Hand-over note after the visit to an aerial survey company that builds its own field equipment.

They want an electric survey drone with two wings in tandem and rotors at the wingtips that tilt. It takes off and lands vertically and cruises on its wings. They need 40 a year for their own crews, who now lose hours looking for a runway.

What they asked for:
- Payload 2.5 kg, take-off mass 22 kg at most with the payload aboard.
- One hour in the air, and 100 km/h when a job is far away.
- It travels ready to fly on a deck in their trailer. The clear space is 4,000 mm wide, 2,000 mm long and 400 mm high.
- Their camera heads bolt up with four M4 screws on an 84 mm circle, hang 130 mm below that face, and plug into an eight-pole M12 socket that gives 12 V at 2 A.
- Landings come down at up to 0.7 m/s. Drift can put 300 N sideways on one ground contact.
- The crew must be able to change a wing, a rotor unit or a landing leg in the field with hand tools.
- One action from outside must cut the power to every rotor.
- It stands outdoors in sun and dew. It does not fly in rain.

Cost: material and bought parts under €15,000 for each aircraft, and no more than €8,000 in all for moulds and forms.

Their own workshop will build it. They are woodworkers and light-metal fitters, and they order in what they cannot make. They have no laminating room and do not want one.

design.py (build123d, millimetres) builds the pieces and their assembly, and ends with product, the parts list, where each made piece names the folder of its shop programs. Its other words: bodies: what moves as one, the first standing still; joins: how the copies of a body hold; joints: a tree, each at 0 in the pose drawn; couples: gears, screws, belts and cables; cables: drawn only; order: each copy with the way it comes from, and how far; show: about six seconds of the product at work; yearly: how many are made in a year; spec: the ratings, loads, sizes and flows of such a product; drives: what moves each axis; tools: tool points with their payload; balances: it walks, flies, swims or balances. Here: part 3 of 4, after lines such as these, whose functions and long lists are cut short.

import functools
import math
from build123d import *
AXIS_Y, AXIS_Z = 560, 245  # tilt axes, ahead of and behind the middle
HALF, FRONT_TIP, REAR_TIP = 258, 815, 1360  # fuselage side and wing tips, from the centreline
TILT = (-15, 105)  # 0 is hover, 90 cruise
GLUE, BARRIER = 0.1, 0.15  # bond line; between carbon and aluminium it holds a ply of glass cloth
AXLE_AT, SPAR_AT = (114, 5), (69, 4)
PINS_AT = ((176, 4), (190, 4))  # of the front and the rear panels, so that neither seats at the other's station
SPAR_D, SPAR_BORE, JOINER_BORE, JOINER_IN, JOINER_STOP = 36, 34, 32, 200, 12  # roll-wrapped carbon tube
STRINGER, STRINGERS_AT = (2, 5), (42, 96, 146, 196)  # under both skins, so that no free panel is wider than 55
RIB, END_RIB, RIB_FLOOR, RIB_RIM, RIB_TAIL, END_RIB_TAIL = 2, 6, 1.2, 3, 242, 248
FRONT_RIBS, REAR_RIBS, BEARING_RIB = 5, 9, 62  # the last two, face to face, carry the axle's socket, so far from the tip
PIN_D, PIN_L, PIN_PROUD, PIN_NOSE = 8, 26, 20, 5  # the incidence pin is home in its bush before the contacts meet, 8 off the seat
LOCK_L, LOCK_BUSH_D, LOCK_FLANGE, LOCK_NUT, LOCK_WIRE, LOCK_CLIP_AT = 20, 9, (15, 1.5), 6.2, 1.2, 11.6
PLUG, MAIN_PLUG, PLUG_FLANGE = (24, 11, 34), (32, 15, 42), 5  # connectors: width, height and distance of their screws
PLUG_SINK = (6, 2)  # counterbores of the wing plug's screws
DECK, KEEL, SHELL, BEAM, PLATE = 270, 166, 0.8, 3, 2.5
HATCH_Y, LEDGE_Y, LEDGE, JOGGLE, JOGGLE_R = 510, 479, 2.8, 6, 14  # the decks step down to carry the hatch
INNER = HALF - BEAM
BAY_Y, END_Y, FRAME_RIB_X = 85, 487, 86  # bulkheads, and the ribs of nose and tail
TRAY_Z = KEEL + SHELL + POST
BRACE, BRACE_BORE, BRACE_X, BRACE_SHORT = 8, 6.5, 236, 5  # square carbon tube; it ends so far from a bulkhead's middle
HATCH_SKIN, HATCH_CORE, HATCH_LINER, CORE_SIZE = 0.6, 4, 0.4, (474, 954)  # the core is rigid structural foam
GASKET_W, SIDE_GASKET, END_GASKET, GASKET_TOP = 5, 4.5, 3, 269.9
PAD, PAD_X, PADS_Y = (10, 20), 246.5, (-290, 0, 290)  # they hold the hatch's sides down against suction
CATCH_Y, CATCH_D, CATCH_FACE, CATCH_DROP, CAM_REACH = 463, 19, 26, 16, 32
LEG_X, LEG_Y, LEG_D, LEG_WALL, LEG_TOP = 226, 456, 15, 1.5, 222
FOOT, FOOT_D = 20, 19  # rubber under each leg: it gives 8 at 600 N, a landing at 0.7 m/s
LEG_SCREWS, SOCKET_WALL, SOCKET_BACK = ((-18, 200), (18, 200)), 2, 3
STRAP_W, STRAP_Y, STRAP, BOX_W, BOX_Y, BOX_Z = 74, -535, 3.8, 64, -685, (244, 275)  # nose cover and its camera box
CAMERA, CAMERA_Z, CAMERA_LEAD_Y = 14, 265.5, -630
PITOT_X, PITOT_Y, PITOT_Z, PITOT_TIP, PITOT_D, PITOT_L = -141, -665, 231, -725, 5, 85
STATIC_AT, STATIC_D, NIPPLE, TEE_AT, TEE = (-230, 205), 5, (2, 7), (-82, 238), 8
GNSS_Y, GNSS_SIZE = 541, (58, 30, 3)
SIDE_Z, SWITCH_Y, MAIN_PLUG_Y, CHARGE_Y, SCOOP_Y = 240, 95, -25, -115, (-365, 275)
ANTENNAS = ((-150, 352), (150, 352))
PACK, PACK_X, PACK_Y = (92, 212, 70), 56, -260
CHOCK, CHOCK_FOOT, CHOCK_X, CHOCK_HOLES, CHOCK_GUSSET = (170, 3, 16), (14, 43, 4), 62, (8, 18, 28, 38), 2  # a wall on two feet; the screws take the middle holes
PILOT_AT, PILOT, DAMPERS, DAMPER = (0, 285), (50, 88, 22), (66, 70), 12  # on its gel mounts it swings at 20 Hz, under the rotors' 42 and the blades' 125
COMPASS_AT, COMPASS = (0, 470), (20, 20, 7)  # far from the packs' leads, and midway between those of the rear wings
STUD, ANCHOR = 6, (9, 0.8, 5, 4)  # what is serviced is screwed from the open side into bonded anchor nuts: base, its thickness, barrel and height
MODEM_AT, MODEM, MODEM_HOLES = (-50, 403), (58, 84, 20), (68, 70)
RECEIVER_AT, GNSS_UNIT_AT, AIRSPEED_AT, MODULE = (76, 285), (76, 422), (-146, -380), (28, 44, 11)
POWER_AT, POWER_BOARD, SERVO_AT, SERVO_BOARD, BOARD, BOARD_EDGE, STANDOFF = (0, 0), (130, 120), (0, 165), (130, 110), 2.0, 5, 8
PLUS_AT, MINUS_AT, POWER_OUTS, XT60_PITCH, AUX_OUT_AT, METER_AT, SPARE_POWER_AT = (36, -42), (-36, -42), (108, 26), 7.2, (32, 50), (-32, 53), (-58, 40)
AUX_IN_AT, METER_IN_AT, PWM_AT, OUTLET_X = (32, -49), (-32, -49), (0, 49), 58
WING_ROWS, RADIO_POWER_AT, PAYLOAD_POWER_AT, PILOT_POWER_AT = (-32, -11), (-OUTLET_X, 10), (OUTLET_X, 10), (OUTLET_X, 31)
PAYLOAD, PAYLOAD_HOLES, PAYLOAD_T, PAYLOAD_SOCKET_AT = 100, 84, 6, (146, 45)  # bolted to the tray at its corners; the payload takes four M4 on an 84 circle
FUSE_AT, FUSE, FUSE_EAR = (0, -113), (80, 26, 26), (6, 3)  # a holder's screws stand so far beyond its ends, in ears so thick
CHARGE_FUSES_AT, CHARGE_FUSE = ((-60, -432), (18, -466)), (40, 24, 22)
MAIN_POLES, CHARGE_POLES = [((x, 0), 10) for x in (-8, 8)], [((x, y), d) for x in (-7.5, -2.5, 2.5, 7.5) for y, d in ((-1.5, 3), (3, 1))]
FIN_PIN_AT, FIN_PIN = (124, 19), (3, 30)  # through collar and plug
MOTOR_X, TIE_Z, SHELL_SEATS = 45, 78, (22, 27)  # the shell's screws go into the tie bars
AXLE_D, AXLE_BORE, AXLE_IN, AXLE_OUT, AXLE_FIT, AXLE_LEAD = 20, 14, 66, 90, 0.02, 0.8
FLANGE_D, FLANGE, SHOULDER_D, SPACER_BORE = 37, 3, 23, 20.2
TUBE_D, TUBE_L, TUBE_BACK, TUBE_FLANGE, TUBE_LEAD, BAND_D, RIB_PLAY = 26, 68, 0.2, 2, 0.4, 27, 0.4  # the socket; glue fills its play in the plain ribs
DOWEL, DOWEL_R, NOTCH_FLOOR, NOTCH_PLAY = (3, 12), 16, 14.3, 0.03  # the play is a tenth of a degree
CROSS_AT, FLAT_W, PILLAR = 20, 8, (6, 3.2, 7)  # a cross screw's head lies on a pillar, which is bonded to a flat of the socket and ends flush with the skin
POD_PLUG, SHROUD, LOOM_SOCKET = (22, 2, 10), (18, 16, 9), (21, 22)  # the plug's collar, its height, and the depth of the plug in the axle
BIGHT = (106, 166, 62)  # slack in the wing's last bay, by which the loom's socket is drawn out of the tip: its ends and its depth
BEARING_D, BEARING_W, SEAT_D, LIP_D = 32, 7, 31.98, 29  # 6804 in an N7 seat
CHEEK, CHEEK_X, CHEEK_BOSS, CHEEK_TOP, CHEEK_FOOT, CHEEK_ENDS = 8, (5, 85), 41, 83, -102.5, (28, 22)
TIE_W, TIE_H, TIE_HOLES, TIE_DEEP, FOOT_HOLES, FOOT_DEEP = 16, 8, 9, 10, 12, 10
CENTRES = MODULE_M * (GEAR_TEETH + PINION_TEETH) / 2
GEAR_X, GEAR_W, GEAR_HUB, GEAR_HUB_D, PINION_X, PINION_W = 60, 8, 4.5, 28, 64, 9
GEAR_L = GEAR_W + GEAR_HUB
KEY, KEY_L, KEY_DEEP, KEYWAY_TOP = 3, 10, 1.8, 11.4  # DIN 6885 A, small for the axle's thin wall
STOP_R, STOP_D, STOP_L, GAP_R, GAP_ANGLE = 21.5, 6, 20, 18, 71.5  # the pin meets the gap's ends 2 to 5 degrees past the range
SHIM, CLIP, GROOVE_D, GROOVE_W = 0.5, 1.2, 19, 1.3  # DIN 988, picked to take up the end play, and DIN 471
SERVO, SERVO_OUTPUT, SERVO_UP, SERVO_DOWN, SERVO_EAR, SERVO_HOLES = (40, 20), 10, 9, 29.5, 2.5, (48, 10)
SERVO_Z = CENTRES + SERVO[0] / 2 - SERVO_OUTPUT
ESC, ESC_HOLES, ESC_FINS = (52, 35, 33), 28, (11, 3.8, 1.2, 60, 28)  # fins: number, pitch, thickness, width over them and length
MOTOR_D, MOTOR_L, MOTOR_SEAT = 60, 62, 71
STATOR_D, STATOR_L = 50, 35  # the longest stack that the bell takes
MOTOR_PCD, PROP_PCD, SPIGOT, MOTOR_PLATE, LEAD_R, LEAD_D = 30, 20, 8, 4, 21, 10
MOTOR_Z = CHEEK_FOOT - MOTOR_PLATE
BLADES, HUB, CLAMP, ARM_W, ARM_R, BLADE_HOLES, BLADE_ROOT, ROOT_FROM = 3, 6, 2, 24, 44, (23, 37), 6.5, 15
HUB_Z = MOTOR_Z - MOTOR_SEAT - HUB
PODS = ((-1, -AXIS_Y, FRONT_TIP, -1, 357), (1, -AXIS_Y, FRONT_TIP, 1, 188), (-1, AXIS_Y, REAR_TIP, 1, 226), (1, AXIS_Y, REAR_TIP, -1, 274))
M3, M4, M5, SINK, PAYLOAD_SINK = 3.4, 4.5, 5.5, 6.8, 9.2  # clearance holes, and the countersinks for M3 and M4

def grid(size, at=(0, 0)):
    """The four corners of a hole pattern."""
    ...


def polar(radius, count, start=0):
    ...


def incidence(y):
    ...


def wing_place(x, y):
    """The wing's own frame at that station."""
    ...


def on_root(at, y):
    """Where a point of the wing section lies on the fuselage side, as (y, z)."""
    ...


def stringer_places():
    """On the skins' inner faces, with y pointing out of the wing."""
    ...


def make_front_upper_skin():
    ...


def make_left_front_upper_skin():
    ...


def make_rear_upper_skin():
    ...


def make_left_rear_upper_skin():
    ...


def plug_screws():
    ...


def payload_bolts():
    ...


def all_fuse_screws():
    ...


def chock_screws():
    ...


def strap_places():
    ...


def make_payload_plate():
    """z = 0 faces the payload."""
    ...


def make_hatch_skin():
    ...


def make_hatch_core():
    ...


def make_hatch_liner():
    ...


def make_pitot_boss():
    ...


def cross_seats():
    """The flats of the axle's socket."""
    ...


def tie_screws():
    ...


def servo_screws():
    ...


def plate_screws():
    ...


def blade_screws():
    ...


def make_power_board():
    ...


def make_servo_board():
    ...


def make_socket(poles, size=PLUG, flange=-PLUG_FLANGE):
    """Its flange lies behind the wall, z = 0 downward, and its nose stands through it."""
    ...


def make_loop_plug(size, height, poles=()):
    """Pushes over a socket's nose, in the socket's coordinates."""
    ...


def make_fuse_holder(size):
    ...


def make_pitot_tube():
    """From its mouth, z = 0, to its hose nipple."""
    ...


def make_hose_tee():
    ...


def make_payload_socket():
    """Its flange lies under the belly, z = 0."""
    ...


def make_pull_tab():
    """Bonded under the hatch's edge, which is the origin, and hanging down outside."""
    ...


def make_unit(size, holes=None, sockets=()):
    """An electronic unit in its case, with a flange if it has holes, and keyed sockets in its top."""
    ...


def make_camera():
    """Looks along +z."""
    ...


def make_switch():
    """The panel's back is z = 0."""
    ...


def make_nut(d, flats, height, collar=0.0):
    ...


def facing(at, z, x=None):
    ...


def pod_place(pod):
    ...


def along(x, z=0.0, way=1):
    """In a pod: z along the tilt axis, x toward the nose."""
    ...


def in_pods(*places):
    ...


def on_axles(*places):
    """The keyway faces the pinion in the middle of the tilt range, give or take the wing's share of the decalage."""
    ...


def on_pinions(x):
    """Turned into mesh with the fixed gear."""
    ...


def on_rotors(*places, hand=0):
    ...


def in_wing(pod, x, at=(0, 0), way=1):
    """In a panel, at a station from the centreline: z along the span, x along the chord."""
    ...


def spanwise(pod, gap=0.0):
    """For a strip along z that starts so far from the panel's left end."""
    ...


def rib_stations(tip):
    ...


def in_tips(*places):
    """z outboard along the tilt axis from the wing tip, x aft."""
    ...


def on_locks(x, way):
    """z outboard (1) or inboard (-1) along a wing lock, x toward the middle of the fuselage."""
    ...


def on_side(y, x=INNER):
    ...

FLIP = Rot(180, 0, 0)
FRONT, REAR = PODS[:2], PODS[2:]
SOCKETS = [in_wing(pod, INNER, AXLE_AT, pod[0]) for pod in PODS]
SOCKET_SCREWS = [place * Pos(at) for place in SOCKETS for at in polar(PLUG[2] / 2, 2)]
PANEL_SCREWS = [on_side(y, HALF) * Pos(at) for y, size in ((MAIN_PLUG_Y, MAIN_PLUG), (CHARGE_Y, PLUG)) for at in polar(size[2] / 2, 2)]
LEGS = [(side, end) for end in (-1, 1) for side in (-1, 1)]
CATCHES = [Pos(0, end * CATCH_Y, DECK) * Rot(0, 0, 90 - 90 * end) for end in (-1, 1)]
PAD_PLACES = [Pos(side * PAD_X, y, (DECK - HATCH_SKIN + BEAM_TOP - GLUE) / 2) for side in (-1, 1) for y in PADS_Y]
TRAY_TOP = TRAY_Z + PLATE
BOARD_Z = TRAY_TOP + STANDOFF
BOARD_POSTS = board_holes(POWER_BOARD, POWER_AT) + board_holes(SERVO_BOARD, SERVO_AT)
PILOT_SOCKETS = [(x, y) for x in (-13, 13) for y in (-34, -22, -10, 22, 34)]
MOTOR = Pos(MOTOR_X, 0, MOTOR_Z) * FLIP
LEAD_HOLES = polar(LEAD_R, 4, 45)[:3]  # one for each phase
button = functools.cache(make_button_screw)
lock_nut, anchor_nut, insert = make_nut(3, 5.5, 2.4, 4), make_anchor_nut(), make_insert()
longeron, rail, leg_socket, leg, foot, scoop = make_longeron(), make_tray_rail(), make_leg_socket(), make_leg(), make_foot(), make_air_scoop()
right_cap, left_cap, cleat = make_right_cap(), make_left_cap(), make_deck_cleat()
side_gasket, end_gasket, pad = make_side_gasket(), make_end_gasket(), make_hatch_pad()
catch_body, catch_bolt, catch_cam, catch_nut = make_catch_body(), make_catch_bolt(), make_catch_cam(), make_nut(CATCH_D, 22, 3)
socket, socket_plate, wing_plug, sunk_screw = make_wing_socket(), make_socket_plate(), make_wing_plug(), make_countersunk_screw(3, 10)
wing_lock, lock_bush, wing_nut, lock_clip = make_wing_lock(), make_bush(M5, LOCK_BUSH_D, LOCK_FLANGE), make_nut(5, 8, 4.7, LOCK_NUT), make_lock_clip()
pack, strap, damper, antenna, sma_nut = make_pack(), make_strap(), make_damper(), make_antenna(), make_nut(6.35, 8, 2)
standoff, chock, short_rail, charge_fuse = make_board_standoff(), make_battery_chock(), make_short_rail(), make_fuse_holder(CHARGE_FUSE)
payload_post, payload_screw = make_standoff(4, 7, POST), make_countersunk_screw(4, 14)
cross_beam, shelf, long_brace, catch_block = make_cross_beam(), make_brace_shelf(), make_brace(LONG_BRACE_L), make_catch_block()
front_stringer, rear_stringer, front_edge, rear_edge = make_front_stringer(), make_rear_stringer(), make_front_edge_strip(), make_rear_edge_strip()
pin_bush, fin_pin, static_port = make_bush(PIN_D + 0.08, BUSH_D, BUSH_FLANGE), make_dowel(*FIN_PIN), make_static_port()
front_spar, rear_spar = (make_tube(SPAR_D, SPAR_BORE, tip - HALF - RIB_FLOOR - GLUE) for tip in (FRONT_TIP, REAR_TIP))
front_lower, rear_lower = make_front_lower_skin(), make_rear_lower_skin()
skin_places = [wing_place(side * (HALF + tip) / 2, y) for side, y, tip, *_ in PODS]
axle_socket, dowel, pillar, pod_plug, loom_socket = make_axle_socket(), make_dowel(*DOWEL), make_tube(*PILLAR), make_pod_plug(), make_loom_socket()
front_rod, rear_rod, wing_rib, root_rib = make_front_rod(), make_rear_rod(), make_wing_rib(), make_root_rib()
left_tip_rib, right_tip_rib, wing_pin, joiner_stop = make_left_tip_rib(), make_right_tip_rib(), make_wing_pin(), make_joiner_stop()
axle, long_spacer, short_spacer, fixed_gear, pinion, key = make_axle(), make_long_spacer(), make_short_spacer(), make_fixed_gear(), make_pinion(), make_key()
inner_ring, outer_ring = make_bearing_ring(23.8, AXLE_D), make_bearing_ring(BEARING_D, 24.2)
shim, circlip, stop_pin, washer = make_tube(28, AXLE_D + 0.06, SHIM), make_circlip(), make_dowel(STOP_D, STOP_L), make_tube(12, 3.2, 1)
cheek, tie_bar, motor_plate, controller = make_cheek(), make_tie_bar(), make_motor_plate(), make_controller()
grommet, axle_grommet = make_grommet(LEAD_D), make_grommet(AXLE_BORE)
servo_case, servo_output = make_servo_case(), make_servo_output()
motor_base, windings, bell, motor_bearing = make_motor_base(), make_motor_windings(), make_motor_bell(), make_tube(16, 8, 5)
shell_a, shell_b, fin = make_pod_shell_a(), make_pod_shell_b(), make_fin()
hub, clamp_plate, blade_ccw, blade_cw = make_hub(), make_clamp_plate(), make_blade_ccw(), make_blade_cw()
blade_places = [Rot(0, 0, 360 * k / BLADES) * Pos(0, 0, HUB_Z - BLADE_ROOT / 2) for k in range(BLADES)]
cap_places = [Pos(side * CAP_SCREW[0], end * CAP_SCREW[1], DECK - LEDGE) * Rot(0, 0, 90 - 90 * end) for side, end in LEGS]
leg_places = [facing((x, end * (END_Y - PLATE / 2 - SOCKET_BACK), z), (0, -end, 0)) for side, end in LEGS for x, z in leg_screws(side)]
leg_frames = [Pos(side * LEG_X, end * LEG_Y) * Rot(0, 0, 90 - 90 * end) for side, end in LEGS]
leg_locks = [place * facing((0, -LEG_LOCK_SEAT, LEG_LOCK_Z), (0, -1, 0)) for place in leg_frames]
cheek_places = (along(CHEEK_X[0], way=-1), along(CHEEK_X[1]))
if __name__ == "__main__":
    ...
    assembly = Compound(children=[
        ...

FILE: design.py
        facing((0, BOX_Y + 1.5, CAMERA_Z), (0, -1, 0), (1, 0, 0)) * make_camera(),  # Camera-1
        Pos(PITOT_X, 0, 0) * make_pitot_boss(),  # Pitot boss-1
        facing((PITOT_X, PITOT_TIP, PITOT_Z), (0, 1, 0), (1, 0, 0)) * make_pitot_tube(),  # Pitot tube-1
        *[facing((side * INNER, *STATIC_AT), (side, 0, 0)) * static_port for side in (-1, 1)],  # Static port
        facing((TEE_AT[0], PLATE / 2 - END_Y, TEE_AT[1]), (0, 1, 0), (1, 0, 0)) * make_hose_tee(),  # Hose tee-1
        Pos(0, GNSS_Y, DECK) * make_unit(GNSS_SIZE),  # GNSS antenna-1
        Pos(0, 0, KEEL - PAYLOAD_T) * make_payload_plate(),  # Payload plate-1
        *[Pos(*at, KEEL + SHELL) * payload_post for at in payload_bolts()],  # Payload post
        *[Pos(*at, TRAY_TOP) * button(4, 8) for at in payload_bolts()],  # Post screw
        *[Pos(*at, KEEL - PAYLOAD_T + PAYLOAD_SINK / 2 - 1.12 * 4) * FLIP * payload_screw for at in payload_bolts()],  # Payload screw
        Pos(*PAYLOAD_SOCKET_AT, KEEL) * make_payload_socket(),  # Payload socket-1
        Pos(*PAYLOAD_SOCKET_AT, KEEL + SHELL) * make_nut(12, 14, 2.5),  # Payload nut-1
        *[facing((side * HALF, y, SIDE_Z), (side, 0, 0), (0, -y, 0)) * scoop for side in (-1, 1) for y in SCOOP_Y],  # Air scoop
        *[Pos(x, y, KEEL) * antenna for x, y in ANTENNAS],  # Antenna
        *[Pos(x, y, KEEL + SHELL) * sma_nut for x, y in ANTENNAS],  # Antenna nut
        *[place * Pos(0, 0, KEEL + SHELL + GLUE) * leg_socket for place in leg_frames],  # Leg socket
        *[place * button(3, 12) for place in leg_places],  # Leg screw
        *[place * Pos(0, 0, -SOCKET_BACK - PLATE) * FLIP * lock_nut for place in leg_places],  # Leg nut
        *[Pos(side * LEG_X, end * LEG_Y, FOOT) * leg for side, end in LEGS],  # Leg
        *[place * insert for place in leg_locks],  # Leg insert
        *[place * button(3, 10) for place in leg_locks],  # Leg lock
        *[Pos(side * LEG_X, end * LEG_Y, 0) * foot for side, end in LEGS],  # Foot
        *[place * socket for place in SOCKETS],  # Wing socket
        *[place * Pos(0, 0, BEAM - 0.04) * sunk_screw for place in SOCKET_SCREWS],  # Socket screw
        *[place * Pos(0, 0, -PLATE) * FLIP * anchor_nut for place in SOCKET_SCREWS],  # Socket nut
        on_side(MAIN_PLUG_Y) * make_socket(MAIN_POLES, MAIN_PLUG),  # Main socket-1
        on_side(CHARGE_Y) * make_socket(CHARGE_POLES),  # Charging socket-1
        *[place * button(3, 8) for place in PANEL_SCREWS],  # Panel screw
        on_side(MAIN_PLUG_Y) * make_loop_plug(MAIN_PLUG, 13, MAIN_POLES),  # Main plug-1
        on_side(CHARGE_Y) * make_loop_plug(PLUG, 6),  # Dust cap-1
        on_side(SWITCH_Y) * make_switch(),  # Arming switch-1
        on_side(SWITCH_Y, HALF) * make_nut(6, 8, 2),  # Switch nut-1
        # hatch
        *[Pos(side * (HALF - 0.5 - GASKET_W / 2), 0, GASKET_TOP) * Rot(0, 0, 90) * side_gasket for side in (-1, 1)],  # Side gasket
        *[Pos(0, end * (LEDGE_Y + GASKET_W / 2), GASKET_TOP) * end_gasket for end in (-1, 1)],  # End gasket
        *[place * way * pad for way in (FLIP, Location()) for place in PAD_PLACES],  # Hatch pad
        *[place * right_cap for place in cap_places[::3]],  # Right cap
        *[place * left_cap for place in cap_places[1:3]],  # Left cap
        *[place * Pos(0, 0, LEDGE + 1.2) * button(3, 14) for place in cap_places],  # Cap screw
        *[place * Pos(0, 0, -SHELL - GLUE - BEAM) * FLIP * anchor_nut for place in cap_places],  # Cap nut
        Pos(0, 0, DECK - HATCH_SKIN) * make_hatch_skin(),  # Hatch skin-1
        Pos(0, 0, DECK - HATCH_SKIN - HATCH_CORE) * make_hatch_core(),  # Hatch core-1
        Pos(0, 0, DECK - HATCH_SKIN - HATCH_CORE - HATCH_LINER) * make_hatch_liner(),  # Hatch liner-1
        *[place * Pos(0, 0, -HATCH_SKIN - HATCH_CORE) * catch_block for place in CATCHES],  # Catch block
        Pos(HALF, PADS_Y[0] + PAD[1] + 2, DECK - HATCH_SKIN) * make_pull_tab(),  # Pull tab-1
        *[place * catch_body for place in CATCHES],  # Catch body
        *[place * catch_bolt for place in CATCHES],  # Catch bolt
        *[place * Pos(0, 0, -HATCH_SKIN - HATCH_CORE - HATCH_LINER) * FLIP * catch_nut for place in CATCHES],  # Catch nut
        *[place * Pos(0, 0, -CATCH_DROP) * catch_cam for place in CATCHES],  # Catch cam
        *[place * Pos(0, 0, -CATCH_DROP - 2) * FLIP * button(4, 8) for place in CATCHES],  # Cam screw
        # supply and avionics
        *[Pos(side * PACK_X, PACK_Y, TRAY_TOP) * pack for side in (-1, 1)],  # Battery pack
        *[Pos(0, PACK_Y + end * PACK[1] / 2, TRAY_TOP) * Rot(0, 0, 90 - 90 * end) * chock for end in (-1, 1)],  # Battery chock
        *[Pos(*at, TRAY_TOP + CHOCK_FOOT[2]) * button(3, 12) for at in chock_screws()],  # Chock screw
        *[Pos(*at, TRAY_Z) * FLIP * anchor_nut for at in chock_screws()],  # Chock nut
        *[Pos(*at, TRAY_TOP) * strap for at in strap_places()],  # Battery strap
        Pos(*FUSE_AT, TRAY_TOP) * make_fuse_holder(FUSE),  # Main fuse-1
        *[Pos(*at, TRAY_TOP) * charge_fuse for at in CHARGE_FUSES_AT],  # Charge fuse
        *[Pos(*at, TRAY_TOP + FUSE_EAR[1]) * button(3, 12) for at in all_fuse_screws()],  # Fuse screw
        *[Pos(*at, TRAY_Z) * FLIP * anchor_nut for at in all_fuse_screws()],  # Fuse nut
        Pos(*POWER_AT, BOARD_Z) * make_power_board(),  # Power board-1
        Pos(*SERVO_AT, BOARD_Z) * make_servo_board(),  # Servo board-1
        *[Pos(*at, TRAY_TOP) * standoff for at in BOARD_POSTS],  # Standoff
        *[Pos(*at, TRAY_Z) * FLIP * anchor_nut for at in BOARD_POSTS],  # Standoff nut
        *[Pos(*at, BOARD_Z + BOARD) * button(3, 5) for at in BOARD_POSTS],  # Board screw
        *[Pos(*at, TRAY_TOP) * damper for at in grid(DAMPERS, PILOT_AT)],  # Damper
        *[Pos(*at, TRAY_Z) * FLIP * anchor_nut for at in grid(DAMPERS, PILOT_AT)],  # Damper nut
        Pos(*PILOT_AT, TRAY_TOP + DAMPER) * make_unit(PILOT, DAMPERS, PILOT_SOCKETS),  # Autopilot-1
        *[Pos(*at, TRAY_TOP + DAMPER + 2) * button(3, 6) for at in grid(DAMPERS, PILOT_AT)],  # Autopilot screw
        Pos(*MODEM_AT, TRAY_TOP) * make_unit(MODEM, MODEM_HOLES, grid((26, 64))),  # Modem-1
        *[Pos(*at, TRAY_TOP + 2) * button(3, 12) for at in grid(MODEM_HOLES, MODEM_AT)],  # Modem screw
        *[Pos(*at, TRAY_Z) * FLIP * anchor_nut for at in grid(MODEM_HOLES, MODEM_AT)],  # Modem nut
        Pos(*RECEIVER_AT, TRAY_TOP) * make_unit(MODULE, sockets=[(0, -10)]),  # Receiver-1
        Pos(*GNSS_UNIT_AT, TRAY_TOP) * make_unit(MODULE, sockets=[(0, 14), (0, -14)]),  # GNSS receiver-1
        Pos(*COMPASS_AT, TRAY_TOP) * make_unit(COMPASS, sockets=[(0, 0)]),  # Compass-1
        Pos(*AIRSPEED_AT, KEEL + SHELL) * make_unit(MODULE, sockets=[(0, 14)]),  # Airspeed sensor-1
        # wing panels
        *[in_wing(pod, HALF, SPAR_AT, pod[0]) * front_spar for pod in FRONT],  # Front spar
        *[in_wing(pod, HALF, SPAR_AT, pod[0]) * rear_spar for pod in REAR],  # Rear spar
        *[in_wing(pod, HALF + JOINER_IN + 0.3, SPAR_AT, pod[0]) * joiner_stop for pod in PODS],  # Joiner stop
        *[spanwise(pod) * front_rod for pod in FRONT],  # Front rod

        *[spanwise(pod) * rear_rod for pod in REAR],  # Rear rod
        *[spanwise(pod, END_RIB + 0.5) * place * front_stringer for pod in FRONT for place in stringer_places()],  # Front stringer
        *[spanwise(pod, END_RIB + 0.5) * place * rear_stringer for pod in REAR for place in stringer_places()],  # Rear stringer
        *[spanwise(pod, END_RIB + 0.5) * front_edge for pod in FRONT],  # Front edge strip
        *[spanwise(pod, END_RIB + 0.5) * rear_edge for pod in REAR],  # Rear edge strip
        skin_places[0] * make_left_front_upper_skin(),  # Left front upper skin-1
        skin_places[1] * make_front_upper_skin(),  # Front upper skin-1
        skin_places[2] * make_left_rear_upper_skin(),  # Left rear upper skin-1
        skin_places[3] * make_rear_upper_skin(),  # Rear upper skin-1
        *[place * front_lower for place in skin_places[:2]],  # Front lower skin
        *[place * rear_lower for place in skin_places[2:]],  # Rear lower skin
        *[in_wing(pod, x) * Pos(0, 0, -RIB / 2) * wing_rib for pod in PODS for x in rib_stations(pod[2])],  # Wing rib
        *[in_wing(pod, HALF + END_RIB / 2) * Pos(0, 0, -END_RIB / 2) * root_rib for pod in PODS],  # Root rib
        *[in_wing(pod, pod[2]) * left_tip_rib for pod in PODS[::2]],  # Left tip rib
        *[in_wing(pod, pod[2]) * right_tip_rib for pod in PODS[1::2]],  # Right tip rib
        *[in_wing(pod, HALF + PIN_L - PIN_PROUD, PINS_AT[pod in REAR], -pod[0]) * wing_pin for pod in PODS],  # Wing pin
        *[in_wing(pod, HALF + END_RIB, AXLE_AT, pod[0]) * wing_plug for pod in PODS],  # Wing plug
        *[in_wing(pod, HALF + PLUG_SINK[1], at, -pod[0]) * button(3, 8) for pod in PODS for at in plug_screws()],  # Plug screw
        *[place * wing_lock for place in on_locks(HALF + END_RIB, 1)],  # Wing lock
        *[place * wing_nut for place in on_locks(INNER - LOCK_FLANGE[1], -1)],  # Lock nut
        *[place * lock_clip for place in on_locks(HALF - LOCK_CLIP_AT, -1)],  # Lock clip
        *[place * axle_socket for place in in_tips(Location())],  # Axle socket
        *[place * dowel for place in on_axles(Pos(DOWEL_R, 0, FLANGE - DOWEL[1]))],  # Axle dowel
        *[place * pillar for place in in_tips(*map(Location, cross_seats()))],  # Screw pillar
        # tilt joints
        *[place * axle for place in on_axles(Location())],  # Axle
        *[place * axle_grommet for place in on_axles(Pos(0, 0, AXLE_OUT))],  # Axle grommet
        *[place * button(3, 12) for place in in_tips(*[Location(seat.offset(PILLAR[2])) for seat in cross_seats()])],  # Axle screw
        *[place * pod_plug for place in in_tips(facing((0, 0, -AXLE_IN), (0, 0, -1), (0, 1, 0)))],  # Pod plug
        *[place * loom_socket for place in in_tips(facing((0, 0, -AXLE_IN - POD_PLUG[1]), (0, 0, -1), (0, 1, 0)))],  # Loom socket
        *[place * inner_ring for place in in_pods(along(CHEEK_X[0]), along(CHEEK_X[1] - BEARING_W))],  # Bearing inner ring
        *[place * outer_ring for place in in_pods(along(CHEEK_X[0]), along(CHEEK_X[1] - BEARING_W))],  # Bearing outer ring
        *[place * long_spacer for place in on_axles(Pos(0, 0, CHEEK_X[0] + BEARING_W))],  # Long spacer
        *[place * key for place in on_axles(facing((AXLE_D / 2 - KEY_DEEP, 0, GEAR_X + GEAR_L / 2), (1, 0, 0), (0, 0, 1)))],  # Key
        *[place * fixed_gear for place in on_axles(Pos(0, 0, GEAR_X))],  # Fixed gear
        *[place * short_spacer for place in on_axles(Pos(0, 0, GEAR_X + GEAR_L))],  # Short spacer
        *[place * shim for place in on_axles(Pos(0, 0, CHEEK_X[1]))],  # Shim
        *[place * circlip for place in on_axles(Pos(0, 0, CHEEK_X[1] + SHIM))],  # Circlip
        *[place * cheek for place in in_pods(*cheek_places)],  # Cheek
        *[place * tie_bar for place in in_pods(Pos(MOTOR_X, 0, TIE_Z), Pos(MOTOR_X, 0, -TIE_Z))],  # Tie bar
        *[place * button(3, 16) for place in in_pods(*[side * Pos(at) for side in cheek_places for at in tie_screws()])],  # Tie screw
        *[place * stop_pin for place in in_pods(along(CHEEK_X[1] - STOP_L, -STOP_R))],  # Stop pin
        *[place * servo_case for place in in_pods(along(CHEEK_X[1], CENTRES))],  # Servo case
        *[place * servo_output for place in on_pinions(CHEEK_X[1])],  # Servo output
        *[place * button(3, 10) for place in in_pods(*[along(CHEEK_X[1] + SERVO_EAR) * Pos(at) for at in servo_screws()])],  # Servo screw
        *[place * pinion for place in on_pinions(PINION_X)],  # Pinion
        *[place * washer for place in in_pods(along(PINION_X, CENTRES, -1))],  # Pinion washer
        *[place * button(3, 8) for place in in_pods(along(PINION_X - 1, CENTRES, -1))],  # Pinion screw
        # motors and shells
        *[place * controller for place in in_pods(Pos(MOTOR_X, 0, TIE_H / 2 - TIE_Z))],  # Controller
        *[place * button(3, 12) for place in in_pods(*[Pos(MOTOR_X + x, 0, -TIE_Z - TIE_H / 2) * FLIP for x, _ in polar(ESC_HOLES / 2, 2)])],  # Controller screw
        *[place * motor_plate for place in in_pods(Pos(MOTOR_X, 0, MOTOR_Z))],  # Motor plate
        *[place * grommet for place in in_pods(*[Pos(at) * MOTOR for at in LEAD_HOLES])],  # Grommet
        *[place * button(4, 12) for place in in_pods(*[MOTOR * Pos(at) for at in plate_screws()])],  # Plate screw
        *[place * motor_base for place in in_pods(MOTOR)],  # Motor base
        *[place * windings for place in in_pods(MOTOR)],  # Motor windings
        *[place * motor_bearing for place in in_pods(MOTOR * Pos(0, 0, 2), MOTOR * Pos(0, 0, MOTOR_L - 11))],  # Motor bearing
        *[place * button(4, 10) for place in in_pods(*[Pos(MOTOR_X + x, y, CHEEK_FOOT) for x, y in polar(MOTOR_PCD / 2, 4)])],  # Motor screw
        *[place * shell_a for place in in_pods(Location())],  # Pod shell A
        *[place * shell_b for place in in_pods(Location())],  # Pod shell B
        *[place * fin for place in in_pods(Location())],  # Fin
        *[place * fin_pin for place in in_pods(facing((FIN_PIN_AT[0], -FIN_PIN[1] / 2, FIN_PIN_AT[1]), (0, 1, 0)))],  # Fin pin
        *[place * button(3, 20) for place in in_pods(*[facing((MOTOR_X, way * SHELL_SEATS[0], TIE_Z), (0, way, 0)) for way in (1, -1)])],  # Upper shell screw
        *[place * button(3, 25) for place in in_pods(*[facing((MOTOR_X, way * SHELL_SEATS[1], -TIE_Z), (0, way, 0)) for way in (1, -1)])],  # Lower shell screw
        # rotors
        *[place * bell for place in on_rotors(Pos(0, 0, MOTOR_Z) * FLIP)],  # Motor bell
        *[place * hub for place in on_rotors(Pos(0, 0, HUB_Z))],  # Hub
        *[place * button(3, 12) for place in on_rotors(*[Pos(*at, HUB_Z) * FLIP for at in polar(PROP_PCD / 2, 4, 45)])],  # Hub screw
        *[place * blade_ccw for place in on_rotors(*blade_places, hand=1)],  # Blade CCW
        *[place * blade_cw for place in on_rotors(*blade_places, hand=-1)],  # Blade CW
        *[place * clamp_plate for place in on_rotors(Pos(0, 0, HUB_Z - BLADE_ROOT - CLAMP))],  # Clamp plate
        *[place * button(4, 14) for place in on_rotors(*[Pos(*at, HUB_Z - BLADE_ROOT - CLAMP) * FLIP for at in blade_screws()])],  # Blade screw
    ])


# ---------------------------------------------------------------- harness

def lead(d, finish, *runs):
    """A cable through corners, bent to a little over three diameters' radius. Each run is (body, place, corners)."""
    corners = [(body, (place * Pos(at)).position) for body, place, ats in runs for at in ats]
    ways = [(b[1] - a[1]).normalized() for a, b in zip(corners, corners[1:])]
    through = [(*corners[0], ways[0])]
    for (body, at), before, after in zip(corners[1:], ways, ways[1:]):
        back = 3.2 * d * math.tan(math.radians(before.get_angle(after)) / 2)
        through += [(body, at - before * back, before), (body, at + after * back, after)] if back > 0.5 else [(body, at, after)]
    through.append((*corners[-1], ways[-1]))
    return {"d": d, "finish": finish, "through": [[body, [round(v, 2) for v in at], [round(v, 3) for v in way]] for body, at, way in through]}


def inside(d, finish, *corners):
    return lead(d, finish, ("frame", Location(), corners))


def rise(board, at, z):
    """From a terminal straight up to that height."""
    x, y = board[0] + at[0], board[1] + at[1]
    return (x, y, BOARD_Z + BOARD), (x, y, z)


def drop(unit, size, at, z, base=TRAY_TOP):
    """From that height down into a unit's socket."""
    x, y = unit[0] + at[0], unit[1] + at[1]
    return (x, y, z), (x, y, base + size[2] - 4)


def to_pilot(socket, z):
    return drop(PILOT_AT, PILOT, PILOT_SOCKETS[socket], z, TRAY_TOP + DAMPER)


RED, BLACK, GREY, BLUE = "red rubber", "black rubber", "grey plastic", "blue plastic"
AWG4, AWG10, AWG12, CHARGE_LEAD = 10, 5, 4, 7  # over the silicone: 21 mm2, 5.3 mm2, 3.3 mm2, and 2 x 2.5 mm2 with a thermistor pair
NAMES = ("front left", "front right", "rear left", "rear right")


def wing_harness(k):
    """Board to wing socket, wing plug to loom socket, pod plug to controller and servo, controller to motor."""
    side, y, tip = PODS[k][:3]
    end, pod, place, cables = y / AXIS_Y, f"{NAMES[k]} pod", pod_place(PODS[k]), []
    root, esc_end, esc_z, pair = HALF + END_RIB + 10.2, MOTOR_X + ESC[0] / 2, TIE_H / 2 - TIE_Z + ESC[2] / 2, AWG12 / 2 + 0.1
    near, far, slack = BIGHT
    for d, finish, pole in ((AWG12, RED, 1), (AWG12, BLACK, -1), (3.5, GREY, 0)):
        at = (side * POWER_OUTS[0] / 2, end * POWER_OUTS[1] / 2 + pole * XT60_PITCH / 2) if pole else (side * OUTLET_X, WING_ROWS[k // 2])
        start = rise(POWER_AT if pole else SERVO_AT, at, 221 if pole else 213)
        lane, (pin_y, pin_z) = side * (166 - pair * pole * end), on_root((AXLE_AT[0] + 7.5 * pole, AXLE_AT[1]), y)
        cables.append(inside(d, finish, *start, (lane, *start[1][1:]), (lane, pin_y, start[1][2]), (side * 220, pin_y, pin_z), (side * (INNER - 10), pin_y, pin_z)))
        run = ((root + 70, 0), (tip - far, 0), (tip - far, slack), (tip - near, slack), (tip - near, 0), (tip - AXLE_IN - POD_PLUG[1] - LOOM_SOCKET[1], 0))
        loom = [(root, 7.5 * pole, 0), (root + 20, 7.5 * pole, 0), *((x, aft, 4.4 * pole) for x, aft in run)]
        cables.append(lead(d, finish, ("frame", wing_place(0, y), [(side * x, AXLE_AT[0] + aft, AXLE_AT[1] + up) for x, aft, up in loom])))
        across, up = (pair * pole * side, -1.2) if pole else (0, 2.4)
        loop = [(109, across, up), (109, across, esc_z), (esc_end, across, esc_z)] if pole else [(108, 0, up), (108, 0, SERVO_Z - SERVO[0] / 2)]
        cables.append(lead(d, finish, ("frame", place, [(POD_PLUG[2] - AXLE_IN, across, up), (20 - AXLE_IN, across, up)]), (pod, place, [(AXLE_OUT - 4, across, up), *loop])))
    cables.append(lead(2, GREY, (pod, place, [(103, 6, SERVO_Z - SERVO[0] / 2), (103, 7, 8), (101, 7, esc_z + 9), (esc_end, 7, esc_z + 8)])))
    for finish, (x, lane) in zip((RED, BLACK, BLUE), LEAD_HOLES):
        cables.append(lead(AWG10, finish, (pod, place, [(MOTOR_X + x, lane, TIE_H / 2 - TIE_Z), (MOTOR_X + x, lane, MOTOR_Z - 9)])))
    return cables


def supply_harness():
    """Packs to power board, their series link through fuse and main plug, and the charging leads.
    The link's two leads lie side by side, and what loop they leave runs against that of the board's leads, so that their fields cancel."""
    front, back, wall, low = PACK_Y - PACK[1] / 2, PACK_Y + PACK[1] / 2, 10 - INNER, TRAY_TOP + 15
    (fuse_x, fuse_y), (near, far), link = FUSE_AT, (MAIN_PLUG_Y + at[0] for at, _ in MAIN_POLES), FUSE[0] / 2 + 34
    cables = [inside(AWG4, finish, (x, back, 218), (x, -95, 218), (x, -62, 208), (x, POWER_AT[1] + y, 208)) for finish, (x, y) in ((RED, PLUS_AT), (BLACK, MINUS_AT))]
    cables += [inside(AWG4, RED, (-link - AWG4 - 1, back, 212), (-link - AWG4 - 1, near, 232), (-200, near, SIDE_Z), (wall, near, SIDE_Z)),
               inside(AWG4, BLACK, (link, back, 212), (link, fuse_y, low), (fuse_x + FUSE[0] / 2, fuse_y, low)),
               inside(AWG4, BLACK, (fuse_x - FUSE[0] / 2, fuse_y, low), (-link, fuse_y, low), (-link, far, 236), (-200, far, SIDE_Z), (wall, far, SIDE_Z))]
    for x, (at_x, y), lane, pin in zip((-16, 80), CHARGE_FUSES_AT, (-122, -132), (6, -6)):
        cables += [inside(CHARGE_LEAD, GREY, (x, front, 210), (x, y, low), (at_x + CHARGE_FUSE[0] / 2, y, low)),
                   inside(CHARGE_LEAD, GREY, (at_x - CHARGE_FUSE[0] / 2, y, low), (lane, y, low), (lane, CHARGE_Y + pin, low), (-190, CHARGE_Y + pin, low),
                          (-226, CHARGE_Y + pin, SIDE_Z), (wall, CHARGE_Y + pin, SIDE_Z))]
    return cables


def air_hoses():
    """Probe to sensor; both static ports, rising so that they drain, to the tee; tee to sensor."""
    (tee_x, tee_z), tee_y, reach, (port_y, port_z) = TEE_AT, (PLATE + TEE) / 2 - END_Y, TEE / 2 + NIPPLE[1], STATIC_AT
    to_sensor = lambda way, y, z: [(AIRSPEED_AT[0] + 3 * way, y, z), *((AIRSPEED_AT[0] + 3 * way, at, KEEL + SHELL + MODULE[2] / 2) for at in (-425, AIRSPEED_AT[1] - MODULE[1] / 2))]
    runs = [[(PITOT_X, PITOT_TIP + PITOT_L, PITOT_Z), (PITOT_X, -632, PITOT_Z), (PITOT_X, -610, 216), *to_sensor(-1, -480, 200)],
            [(tee_x, tee_y + reach, tee_z), (tee_x, -455, tee_z), *to_sensor(1, -440, 222)]]
    runs += [[(side * (INNER - 1 - NIPPLE[1]), port_y, port_z), (side * 230, port_y, port_z), (side * 205, port_y, tee_z), (side * 138, port_y, tee_z), (side * 138, tee_y, tee_z),
              (tee_x + side * reach, tee_y, tee_z)] for side in (-1, 1)]
    return [inside(2.8, "clear", *run) for run in runs]


def signal_harness():
    modem = lambda at, z: drop(MODEM_AT, MODEM, at, z)
    air_data = drop(AIRSPEED_AT, MODULE, (0, 14), 207, KEEL + SHELL)
    payload = lambda way, z: [(PAYLOAD_SOCKET_AT[0] + 2 * way, PAYLOAD_SOCKET_AT[1], at) for at in (z, KEEL + 10)]

    def aside(d, finish, start, lane, end):
        """Up from one socket, out to a lane, along it, and down into another."""
        return inside(d, finish, *start, (lane, *start[-1][1:]), (lane, *end[0][1:]), *end)

    return [
        inside(5, RED, *rise(POWER_AT, AUX_OUT_AT, 216), *rise(SERVO_AT, AUX_IN_AT, 216)[::-1]),
        inside(3, GREY, *rise(POWER_AT, METER_AT, 212), *rise(SERVO_AT, METER_IN_AT, 212)[::-1]),
        inside(5, GREY, *rise(SERVO_AT, PWM_AT, 236), *to_pilot(0, 236)),
        inside(3.5, RED, *rise(SERVO_AT, PILOT_POWER_AT, 230), *to_pilot(5, 230)),
        aside(3.5, RED, rise(POWER_AT, SPARE_POWER_AT, 229), -85, to_pilot(1, 229)),
        aside(3.5, RED, rise(SERVO_AT, RADIO_POWER_AT, 218), -95, modem((-13, -32), 218)),
        inside(3.5, RED, *rise(SERVO_AT, PAYLOAD_POWER_AT, 208), (PAYLOAD_SOCKET_AT[0] - 2, SERVO_AT[1] + PAYLOAD_POWER_AT[1], 208), *payload(-1, 208)),
        inside(3, GREY, *to_pilot(6, 228)[::-1], (110, PILOT_AT[1] - 22, 228), (PAYLOAD_SOCKET_AT[0] + 2, PILOT_AT[1] - 40, 208), *payload(1, 208)),
        inside(3, GREY, *to_pilot(4, 230)[::-1], *modem((13, -32), 230)),
        inside(3, GREY, *to_pilot(9, 230)[::-1], *drop(GNSS_UNIT_AT, MODULE, (0, -14), 230)),
        inside(3, GREY, *to_pilot(8, 240)[::-1], *drop(COMPASS_AT, COMPASS, (0, 0), 240)),
        inside(3, GREY, *to_pilot(7, 228)[::-1], *drop(RECEIVER_AT, MODULE, (0, -10), 228)),
        inside(3, GREY, *air_data[::-1], (AIRSPEED_AT[0], PILOT_AT[1] - 10, 207), (-110, PILOT_AT[1] - 10, 228), *to_pilot(2, 228)),
        inside(2.5, BLACK, (10 - INNER, SWITCH_Y, SIDE_Z), (-215, SWITCH_Y, SIDE_Z), (-215, PILOT_AT[1] + 22, SIDE_Z), *to_pilot(3, SIDE_Z)),
        inside(3, BLACK, (0, GNSS_Y, DECK), (0, GNSS_Y, 216), (0, 500, 216), *drop(GNSS_UNIT_AT, MODULE, (0, 14), 216)),
        inside(2, BLACK, (0, BOX_Y + 8.5, CAMERA_Z + 3), (0, -655, 270.5), (0, CAMERA_LEAD_Y, 269.7), (0, CAMERA_LEAD_Y + 1, 255), (0, CAMERA_LEAD_Y, 222), (0, -538, 222),
               (146, -538, 232), (146, MODEM_AT[1] + 32, 232), *modem((13, 32), 232)),
        *(inside(2.5, BLACK, (x, y, KEEL + 9), (x, y, 196), (MODEM_AT[0] + k * 20, y, 196), (MODEM_AT[0] + k * 20, MODEM_AT[1] - MODEM[1] / 2, 196)) for (x, y), k in zip(ANTENNAS, (-1, 1))),
    ]


# ---------------------------------------------------------------- product

def copies(name, count, group=0):
    """The names of one group of that many copies."""
    return [f"{name}-{group * count + k + 1}" for k in range(count)]


def pick(k, **counts):
    """What the k-th pod, leg or panel has of each piece."""
    return [copy for name, count in counts.items() for copy in copies(name.replace("_", " "), count, k)]


def panel(k):
    """The names of a panel's spar, rod, skins, tip rib and plain ribs."""
    where, n = ("Front", "Rear")[k // 2], k % 2 + 1
    ribs = copies("Wing rib", 2 * (FRONT_RIBS + REAR_RIBS))
    ribs = ribs[k * FRONT_RIBS:][:FRONT_RIBS] if k < 2 else ribs[2 * FRONT_RIBS + (k - 2) * REAR_RIBS:][:REAR_RIBS]
    upper = f"{where} upper skin-1" if k % 2 else f"Left {where.lower()} upper skin-1"
    return f"{where} spar-{n}", f"{where} rod-{n}", upper, f"{where} lower skin-{n}", f"{('Left', 'Right')[k % 2]} tip rib-{k // 2 + 1}", ribs


def strips(k):
    """The names of a panel's trailing edge strip, and of its upper and its lower stringers."""
    where, count = ("Front", "Rear")[k // 2], len(STRINGERS_AT)
    return f"{where} edge strip-{k % 2 + 1}", *(copies(f"{where} stringer", count, 2 * (k % 2) + j) for j in range(2))


def blades(k):
    return copies("Blade CCW" if PODS[k][3] > 0 else "Blade CW", BLADES, k // 2)


def put(names, way=None, travel=40):
    names = [names] if isinstance(names, str) else names
    return {"put": names, "from": list(way), "travel": travel} if way else {"put": names}


def group(name, way, travel, *steps):
    return [{"group": name, "steps": list(steps)}, put("@" + name, way, travel)]


ABOVE, BELOW, AHEAD, BEHIND = (0, 0, 1), (0, 0, -1), (0, -1, 0), (0, 1, 0)
BEAMS, CAPS = ("Left beam-1", "Right beam-1"), ("Right cap-1", "Left cap-1", "Left cap-2", "Right cap-2")
RAILS, PADS = copies("Tray rail", 6), len(PAD_PLACES)
TRAY_NUTS = {"Power tray-1": copies("Standoff nut", 4), "Battery tray-1": copies("Fuse nut", 6) + copies("Chock nut", 8),
             "Avionics tray-1": copies("Standoff nut", 4, 1) + copies("Damper nut", 4) + copies("Modem nut", 4)}


def fuselage_steps():
    tray = lambda name, rails: [put(name), put(TRAY_NUTS[name], BELOW), put(rails, BELOW)]
    steps = tray("Power tray-1", copies("Short rail", 2)) + [put(copies("Payload post", 4), BELOW), put(copies("Post screw", 4), ABOVE), put(copies("Standoff", 4), ABOVE),
                                                             put("Power board-1", ABOVE), put("Bay bulkhead-1", AHEAD), put("Bay bulkhead-2", BEHIND)]
    steps += group("battery bay", AHEAD, 40, *tray("Battery tray-1", RAILS[:3]), put(copies("Battery strap", 4)) | {"in_place": "threaded"})
    steps += [put(copies("Board screw", 4), ABOVE)] + group("avionics", BEHIND, 40, *tray("Avionics tray-1", RAILS[3:]))
    for k, (out, back) in enumerate(((AHEAD, BEHIND), (BEHIND, AHEAD))):
        steps += group(f"end frame {k + 1}", out, 40, put(f"End bulkhead-{k + 1}"), put(pick(k, Leg_socket=2, Brace_shelf=2), back), put(pick(k, Leg_screw=4, Leg_insert=2), back),
                       put(pick(k, Leg_nut=4), out))
        steps.append(put(copies(("Nose rib", "Tail rib")[k], 2), out))
    steps += [put("Nose rod-1", AHEAD), put("Tail strip-1", BEHIND), put(copies("Cross beam", 2), ABOVE), put([*copies("Long brace", 4), "Middle brace-1"], BELOW, 12)]
    for k, side in enumerate((-1, 1)):
        out, back, roots = (side, 0, 0), (-side, 0, 0), lambda **counts: pick(k, **counts) + pick(k + 2, **counts)
        fittings = [put(["Main socket-1", "Charging socket-1", "Arming switch-1"], back), put([*copies("Panel screw", 4), "Switch nut-1"], out)] * (side < 0)
        steps += group(f"side {k + 1}", out, 40, put(BEAMS[k]), put(roots(Socket_plate=1, Pin_bush=1, Lock_bush=1) + pick(k, Static_port=1, Deck_cleat=2), back),
                       put(roots(Socket_nut=2), back), *fittings, put(pick(k, Air_scoop=2), out))
    steps += [put(copies("Longeron", 2), ABOVE), put(copies("Cap nut", 4), BELOW, 8), put(["Nose skin-1", "Tail skin-1"], ABOVE), put(list(CAPS), ABOVE),
              put(copies("Cap screw", 4) + copies("Deck screw", 4), ABOVE), put(copies("Sleeve", 2), (1, 0, 0), 2 * HALF + 10)]
    steps += group("belly", BELOW, 110, put("Belly skin-1"), put(copies("Antenna", 2) + ["Payload socket-1"], BELOW), put(copies("Antenna nut", 2) + ["Payload nut-1", "Airspeed sensor-1"], ABOVE))
    steps += [put("Payload plate-1", BELOW), put(copies("Payload screw", 4), BELOW)]
    steps += group("camera", (0, -0.7, 0.7), 40, put("Nose cover-1"), {"put": ["Camera-1"], "path": [[0, 20, 0], [0, 0, -40]]})
    steps += [put("Pitot boss-1", AHEAD), put("Pitot tube-1", AHEAD, 90), put("GNSS antenna-1", ABOVE), put(copies("Leg", 4), BELOW, 70), put(copies("Foot", 4), BELOW),
              put(copies("Leg lock", 2), BEHIND), put(copies("Leg lock", 2, 1), AHEAD), put(copies("Side gasket", 2), ABOVE), put(copies("End gasket", 2) + copies("Hatch pad", PADS), ABOVE),
              put(copies("Joiner", 2), (1, 0, 0), 2 * HALF + JOINER_IN + 10)]
    return steps


def service_steps():
    """What wears or fails goes into the finished body, and comes out the same way."""
    steps = [put(["Main fuse-1", *copies("Charge fuse", 2), *copies("Battery chock", 2), *copies("Damper", 4), *copies("Standoff", 4, 1), "Modem-1", "Receiver-1", "GNSS receiver-1"], ABOVE, 90),
             put(["Autopilot-1", "Servo board-1"], ABOVE, 90), {"put": ["Compass-1"], "path": [[0, 0, 10], [0, -10, 0], [0, 0, 80]]}, put("Hose tee-1", BEHIND),
             put(copies("Fuse screw", 6) + copies("Chock screw", 8) + copies("Autopilot screw", 4) + copies("Board screw", 4, 1) + copies("Modem screw", 4), ABOVE)]
    return steps + [put(pick(k, **counts), (pod[0], 0, 0)) for k, pod in enumerate(PODS) for counts in ({"Wing_socket": 1}, {"Socket_screw": 2})]


def wing_up(k):
    return Vector(0, 0, 1).rotate(Axis.X, -incidence(PODS[k][1]))


def cross_ways(k):
    """The ways from which a wing's two cross screws come."""
    return [wing_up(k) * PODS[k][0] * way for way in (1, -1)]


def wing_steps(k):
    (side, end), n, length = LEGS[k], k + 1, PODS[k][2] - HALF
    out, back, (spar, rod, upper, lower, tip_rib, ribs) = (side, 0, 0), (-side, 0, 0), panel(k)
    up, (edge, uppers, lowers) = wing_up(k), strips(k)
    steps = [{"group": f"root {n}", "steps": [put(f"Root rib-{n}"), put(f"Wing pin-{n}", back), put(pick(k, Wing_plug=1, Wing_lock=1), out), put(pick(k, Plug_screw=2), back)]},
             {"group": f"tip {n}", "steps": [put(tip_rib), put(f"Axle dowel-{n}", out), put(f"Axle socket-{n}", back)]}]
    steps += group(f"panel {n}", out, JOINER_IN + 10, put(spar), put(f"Joiner stop-{n}", back, JOINER_IN + 20), put(f"@root {n}", back), *(put(rib, out, length) for rib in ribs),
                   put([edge, *uppers, *lowers], out, length), put(f"@tip {n}", out, TUBE_L + 10), put(rod, AHEAD), put(lower, -up), put(upper, up),
                   *(put(*step) for step in zip(pick(k, Screw_pillar=2), cross_ways(k))))
    return steps + [{"put": [f"Lock nut-{n}"], "path": [[-40 * side, 0, 0], [0, -20 * end, 0], [0, 0, 60]]}, put(f"Lock clip-{n}", up.cross(Vector(-end, 0, 0)), 15)]


def pod_steps(k):
    """The pod is built and wired on the bench, and plugged into the wing whole."""
    side, n = PODS[k][0], k + 1
    out, back, flank, other = (side, 0, 0), (-side, 0, 0), (0, side, 0), (0, -side, 0)
    (inner, outer), ties, screws = pick(k, Cheek=2), pick(k, Tie_bar=2), pick(k, Tie_screw=8)
    bearing = lambda j: [pick(k, Bearing_inner_ring=2)[j], pick(k, Bearing_outer_ring=2)[j]]
    key_way = Vector(0, 0, 1).rotate(Axis.X, sum(TILT) / 2)
    steps = [put(f"Axle-{n}"), put(f"Axle grommet-{n}", out), put(f"Pod plug-{n}", back)]
    steps += group(f"inner frame {n}", out, 100, put(inner), put(bearing(0), back), put(ties, out), put(screws[:4], back), put(f"Controller-{n}", ABOVE, 10), put(pick(k, Controller_screw=2), BELOW))
    steps += [put(f"Long spacer-{n}", out, 90), put(f"Key-{n}", key_way, 10), put(f"Fixed gear-{n}", out), put(f"Short spacer-{n}", out)]
    steps += group(f"outer frame {n}", out, 40, put(outer), put(bearing(1), out), put(f"Stop pin-{n}", back), put(pick(k, Servo_case=1, Servo_output=1), out),
                   put(pick(k, Servo_screw=4), out), put(f"Pinion-{n}", back), put(f"Pinion washer-{n}", back), put(f"Pinion screw-{n}", back))
    steps += [put(screws[4:], out), put(f"Shim-{n}", out), put(f"Circlip-{n}", out)]
    steps += group(f"motor {n}", BELOW, 40, put(f"Motor plate-{n}"), put(pick(k, Grommet=3), BELOW), put(pick(k, Motor_base=1, Motor_windings=1, Motor_bearing=2, Motor_bell=1), BELOW), put(pick(k, Motor_screw=4), ABOVE))
    steps += [put(pick(k, Plate_screw=4), BELOW)] + group(f"fin {n}", flank, 60, put(f"Pod shell A-{n}"), put(f"Fin-{n}", out), put(f"Fin pin-{n}", flank)) + [put(f"Pod shell B-{n}", other, 60)]
    steps += [put(pick(2 * k + j, Upper_shell_screw=1, Lower_shell_screw=1), way) for j, way in enumerate((flank, other))]
    steps = group(f"pod {n}", out, BIGHT[0], *steps, put(f"Loom socket-{n}", back)) + [put(*step) for step in zip(pick(k, Axle_screw=2), cross_ways(k))]
    return steps + [put(f"Hub-{n}", BELOW), put(pick(k, Hub_screw=4), BELOW), put(blades(k), BELOW), put(f"Clamp plate-{n}", BELOW), put(pick(k, Blade_screw=6), BELOW)]


def closing_steps():
    steps = [put(copies("Battery pack", 2), ABOVE, 90)]
    steps += group("hatch", ABOVE, 40, put("Hatch skin-1"), put("Hatch core-1", BELOW), put(copies("Catch block", 2), BELOW), put("Hatch liner-1", BELOW), put(copies("Hatch pad", PADS, 1) + ["Pull tab-1"], BELOW),
                   *(put(pick(k, Catch_body=1, Catch_bolt=1), ABOVE) for k in range(2)),
                   *(put(copies(name, 2), BELOW) for name in ("Catch nut", "Catch cam", "Cam screw")))
    return steps + [put(["Main plug-1", "Dust cap-1"], (-1, 0, 0))]


def bonds():
    frames = copies("Bay bulkhead", 2) + copies("End bulkhead", 2)
    pairs = [(a, b) for a in frames for b in (*BEAMS, "Belly skin-1")] + [(tray, nut) for tray, nuts in TRAY_NUTS.items() for nut in nuts]
    pairs += [(beam, b) for beam in BEAMS for b in ("Belly skin-1", "Nose skin-1", "Tail skin-1", *copies("Sleeve", 2))]
    for tray, ends, rails in (("Battery tray-1", frames[::2], RAILS[:3]), ("Power tray-1", frames[:2], copies("Short rail", 2)), ("Avionics tray-1", frames[1::2], RAILS[3:])):
        pairs += [(tray, b) for b in ends] + [(rail, b) for rail in rails for b in (tray, *ends, "Belly skin-1")]
    pairs += [("Avionics tray-1", b) for b in ("Receiver-1", "GNSS receiver-1", "Compass-1")] + [("Belly skin-1", b) for b in ("Airspeed sensor-1", "Pitot boss-1")] + [(frames[2], "Hose tee-1")]
    for k, end in enumerate(("Nose", "Tail")):
        pairs += [(rib, b) for rib in copies(f"{end} rib", 2) for b in (frames[2 + k], f"{end} skin-1", "Belly skin-1", f"Sleeve-{k + 1}")]
        pairs += [(f"{end} skin-1", frames[2 + k]), (f"{end} skin-1", f"End gasket-{k + 1}"), (BEAMS[k], f"Longeron-{k + 1}"), (f"Longeron-{k + 1}", f"Side gasket-{k + 1}")]
        pairs += [(("Nose rod-1", "Tail strip-1")[k], b) for b in (f"{end} skin-1", "Belly skin-1", *BEAMS, *copies(f"{end} rib", 2))]
        pairs += [(f"Cross beam-{k + 1}", b) for b in (frames[k], *BEAMS, *copies("Longeron", 2), *pick(k, Long_brace=2), "Middle brace-1")]
        pairs += [(f"Catch block-{k + 1}", b) for b in ("Hatch skin-1", "Hatch liner-1")]
        pairs += [(BEAMS[k], fitting) for fitting in pick(k, Air_scoop=2, Deck_cleat=2, Static_port=1)] + [(f"Longeron-{k + 1}", pad) for pad in pick(k, Hatch_pad=PADS // 2)]
    pairs += [("Nose cover-1", "Nose skin-1"), ("Camera-1", "Nose cover-1"), ("Pitot tube-1", "Pitot boss-1"), ("GNSS antenna-1", "Tail skin-1")]
    pairs += [("Hatch core-1", "Hatch skin-1"), ("Hatch core-1", "Hatch liner-1")] + [(pad, "Hatch skin-1") for pad in copies("Hatch pad", PADS, 1) + ["Pull tab-1"]]
    for k in range(4):
        spar, rod, upper, lower, tip_rib, ribs = panel(k)
        edge, uppers, lowers = strips(k)
        pairs += [(rib, b) for rib in (f"Root rib-{k + 1}", tip_rib, *ribs) for b in (spar, rod, upper, lower)] + [(a, b) for a in (rod, edge) for b in (upper, lower)]
        pairs += [(stringer, b) for skin, stringers in ((upper, uppers), (lower, lowers)) for stringer in stringers for b in (skin, *ribs)]
        pairs += [(f"Brace shelf-{k + 1}", b) for b in (frames[2 + k // 2], f"{('Nose', 'Tail')[k // 2]} rib-{k % 2 + 1}", f"Long brace-{k + 1}")]
        pairs += [(BEAMS[k % 2], b) for b in pick(k, Pin_bush=1, Lock_bush=1, Socket_plate=1)] + [(f"Socket plate-{k + 1}", nut) for nut in pick(k, Socket_nut=2)]
        pairs += [(f"Axle socket-{k + 1}", b) for b in (tip_rib, *ribs[-2:], *pick(k, Screw_pillar=2))]
        pairs += [(upper, lower), ribs[-2:], (f"Joiner stop-{k + 1}", spar), (f"Cap nut-{k + 1}", f"Longeron-{k % 2 + 1}")]
        pairs += [(b, f"Pod shell A-{k + 1}") for b in pick(k, Fin_pin=1, Fin=1)]
        pairs += [(f"Leg socket-{k + 1}", b) for b in (BEAMS[k % 2], frames[2 + k // 2], "Belly skin-1")]
    return [[a, b, "glue"] for a, b in pairs]


def presses():
    pairs = [pick(k, Wing_pin=1, Root_rib=1) for k in range(4)] + [pick(k, Foot=1, Leg=1) for k in range(4)] + [(f"Grommet-{k + 1}", f"Motor plate-{k // 3 + 1}") for k in range(12)]
    for k in range(4):
        pairs += [pick(k, Axle_grommet=1, Axle=1), pick(k, Pod_plug=1, Axle=1), pick(k, Loom_socket=1, Pod_plug=1), (f"Axle dowel-{k + 1}", panel(k)[4]), pick(k, Leg_insert=1, Leg_socket=1)]
    pairs += [(f"Stop pin-{k + 1}", f"Cheek-{2 * k + 2}") for k in range(4)] + [pick(k, Bearing_outer_ring=1, Cheek=1) for k in range(8)]
    return [[a, b, "press"] for a, b in pairs + [("Main plug-1", "Main socket-1"), ("Dust cap-1", "Charging socket-1")]]


def made(material, finish, *names):
    return {name: {"folder": name.lower().replace(" ", "_"), "material": material, "finish": finish} for name in names}


def standard(size, *names, finish="stainless steel"):
    return {name: {"bought": size, "finish": finish} for name in names}


def unit(bought, material, finish, grams, *threads):
    return {"bought": bought, "material": material, "finish": finish, "grams": grams} | ({"threads": list(threads)} if threads else {})


def tapped(d, places, start, end, male=False, pitch=None):
    return [{"male": male, "d": d, "pitch": pitch or {3: 0.5, 4: 0.7, 5: 0.8}[d], "from": [*at, start], "to": [*at, end]} for at in places]


def carbon_tube(d, bore, length):
    return unit(f"roll-wrapped carbon tube {d} x {bore}, {length} long", "carbon fibre and epoxy", "black plastic", round(1.55e-3 * math.pi / 4 * (d * d - bore * bore) * length))


def square_tube(length):
    return unit(f"square carbon tube {BRACE} x {BRACE}, bore {BRACE_BORE}, {length} long", "carbon fibre and epoxy", "black plastic", round(1.55e-3 * (BRACE**2 - BRACE_BORE**2) * length))


def flange_threads(size, way=-1):
    return tapped(3, polar(size[2] / 2, 2), 0, way * PLUG_FLANGE)


MIDDLE = [(0, 0)]

MOTOR_UNIT = f"brushless outrunner motor {MOTOR_D} x {MOTOR_L}, stator {STATOR_D} x {STATOR_L}, 110 KV, 44 V 60 A, shaft 8"
SERVO_UNIT = "brushless servo 40 x 20, steel gears, 12-bit magnetic encoder, 270 deg, 12 V 3 A, 5.5 N m"
CATCH_UNIT = "quarter-turn catch with wing and detent, for a 19 x 16 double-flat hole"
BLADE_UNIT = "carbon propeller blade 26 x 17 inch, {}, solid root, from a balanced set of three"
CONNECTOR = "blind-mate panel connector, floating contacts, 2 poles 60 A and 4 signal poles 5 A, keyed"
POD_CONNECTOR = "round push-pull connector, self-latching, crimp contacts, 2 poles 60 A and 4 signal poles 5 A, keyed"
GLOSS, SATIN, MATT, SEALED, ANODISED = "#43464d paint", "#565b65 paint", "#29282a plastic", "#2c2e31 paint", "black anodised"

pieces = {
    **made("plywood", SEALED, "Bay bulkhead", "End bulkhead", "Left beam", "Right beam", "Nose rib", "Tail rib", "Longeron", "Cross beam", "Brace shelf",
           "Battery tray", "Tray rail", "Short rail", "Avionics tray", "Power tray", "Wing rib", "Hatch liner", "Catch block", "Socket plate"),
    **made("plywood", GLOSS, "Front upper skin", "Left front upper skin", "Front lower skin", "Rear upper skin", "Left rear upper skin", "Rear lower skin"),
    **made("plywood", SATIN, "Belly skin", "Nose skin", "Tail skin"), **made("plywood", "#7b818c paint", "Hatch skin"),
    **made("foam", "dark grey plastic", "Hatch core", "Side gasket", "End gasket"),
    **made("spruce", GLOSS, "Front rod", "Rear rod"),
    **made("spruce", "spruce", "Front stringer", "Rear stringer", "Front edge strip", "Rear edge strip", "Joiner stop", "Nose rod", "Tail strip"),
    **made("PA12", MATT, "Pod shell A", "Pod shell B", "Fin", "Leg socket", "Air scoop", "Pitot boss", "Battery chock"),
    **made("PA12", "#4a4e57 plastic", "Nose cover", "Right cap", "Left cap"),
    **made("aluminium 6061-T6", ANODISED, "Root rib", "Left tip rib", "Right tip rib", "Axle socket", "Motor plate", "Payload plate", "Hub", "Clamp plate"),
    **made("aluminium 6061-T6", "aluminium", "Deck cleat", "Cheek", "Tie bar", "Long spacer", "Short spacer"),
    **made("aluminium 7075-T6", "aluminium", "Axle"), **made("aluminium 7075-T6", ANODISED, "Fixed gear", "Leg"),
    **made("alloy steel 42CrMo4", "blackened steel", "Pinion"),
    **made("FR4", "green", "Power board", "Servo board"),
    # Screws in metal and in anchor nuts go in with medium thread locker; the others have nylon-insert nuts
    **standard("ISO7380 M3x5", "Board screw"), **standard("ISO7380 M3x6", "Autopilot screw", "Deck screw"),
    **standard("ISO7380 M3x8", "Plug screw", "Panel screw", "Pinion screw"), **standard("ISO7380 M3x10", "Servo screw", "Leg lock"),
    **standard("ISO7380 M3x12", "Leg screw", "Fuse screw", "Chock screw", "Modem screw", "Axle screw", "Controller screw", "Hub screw"),
    **standard("ISO7380 M3x14", "Cap screw"), **standard("ISO7380 M3x16", "Tie screw"),
    **standard("ISO7380 M3x20", "Upper shell screw"), **standard("ISO7380 M3x25", "Lower shell screw"), **standard("ISO7380 M4x10", "Motor screw"),
    **standard("ISO7380 M4x8", "Cam screw", "Post screw"), **standard("ISO7380 M4x14", "Blade screw"), **standard("ISO10642 M4x14", "Payload screw"),
    **standard("ISO7380 M4x12", "Plate screw"), **standard("ISO10642 M3x10", "Socket screw"), **standard("ISO10511 M3", "Leg nut"), **standard("ISO7040 M5", "Lock nut"),
    **standard("INSERT M3x4", "Leg insert", finish="brass"),
    **{f"{name} nut": unit("bond-on anchor nut M3, base 9, stainless", "stainless steel", "stainless steel", 0.7, *tapped(3, MIDDLE, 0, ANCHOR[3]))
       for name in ("Cap", "Fuse", "Modem", "Chock", "Damper", "Standoff", "Socket")},
    **standard("ISO2338 {}x{}".format(*FIN_PIN), "Fin pin"), **standard("BEARING 6804", "Bearing inner ring", "Bearing outer ring"),
    "Stop pin": unit("hardened dowel pin 6 m6 x 20, steel, ISO 8734", "hardened steel, 60 HRC", "ground steel", 4.44),
    "Axle dowel": unit("hardened dowel pin 3 m6 x 12, steel, ISO 8734", "hardened steel, 60 HRC", "ground steel", 0.66),
    "Screw pillar": unit("round spacer 6 x 3.2 x 7, anodised aluminium", "aluminium", ANODISED, 0.4),
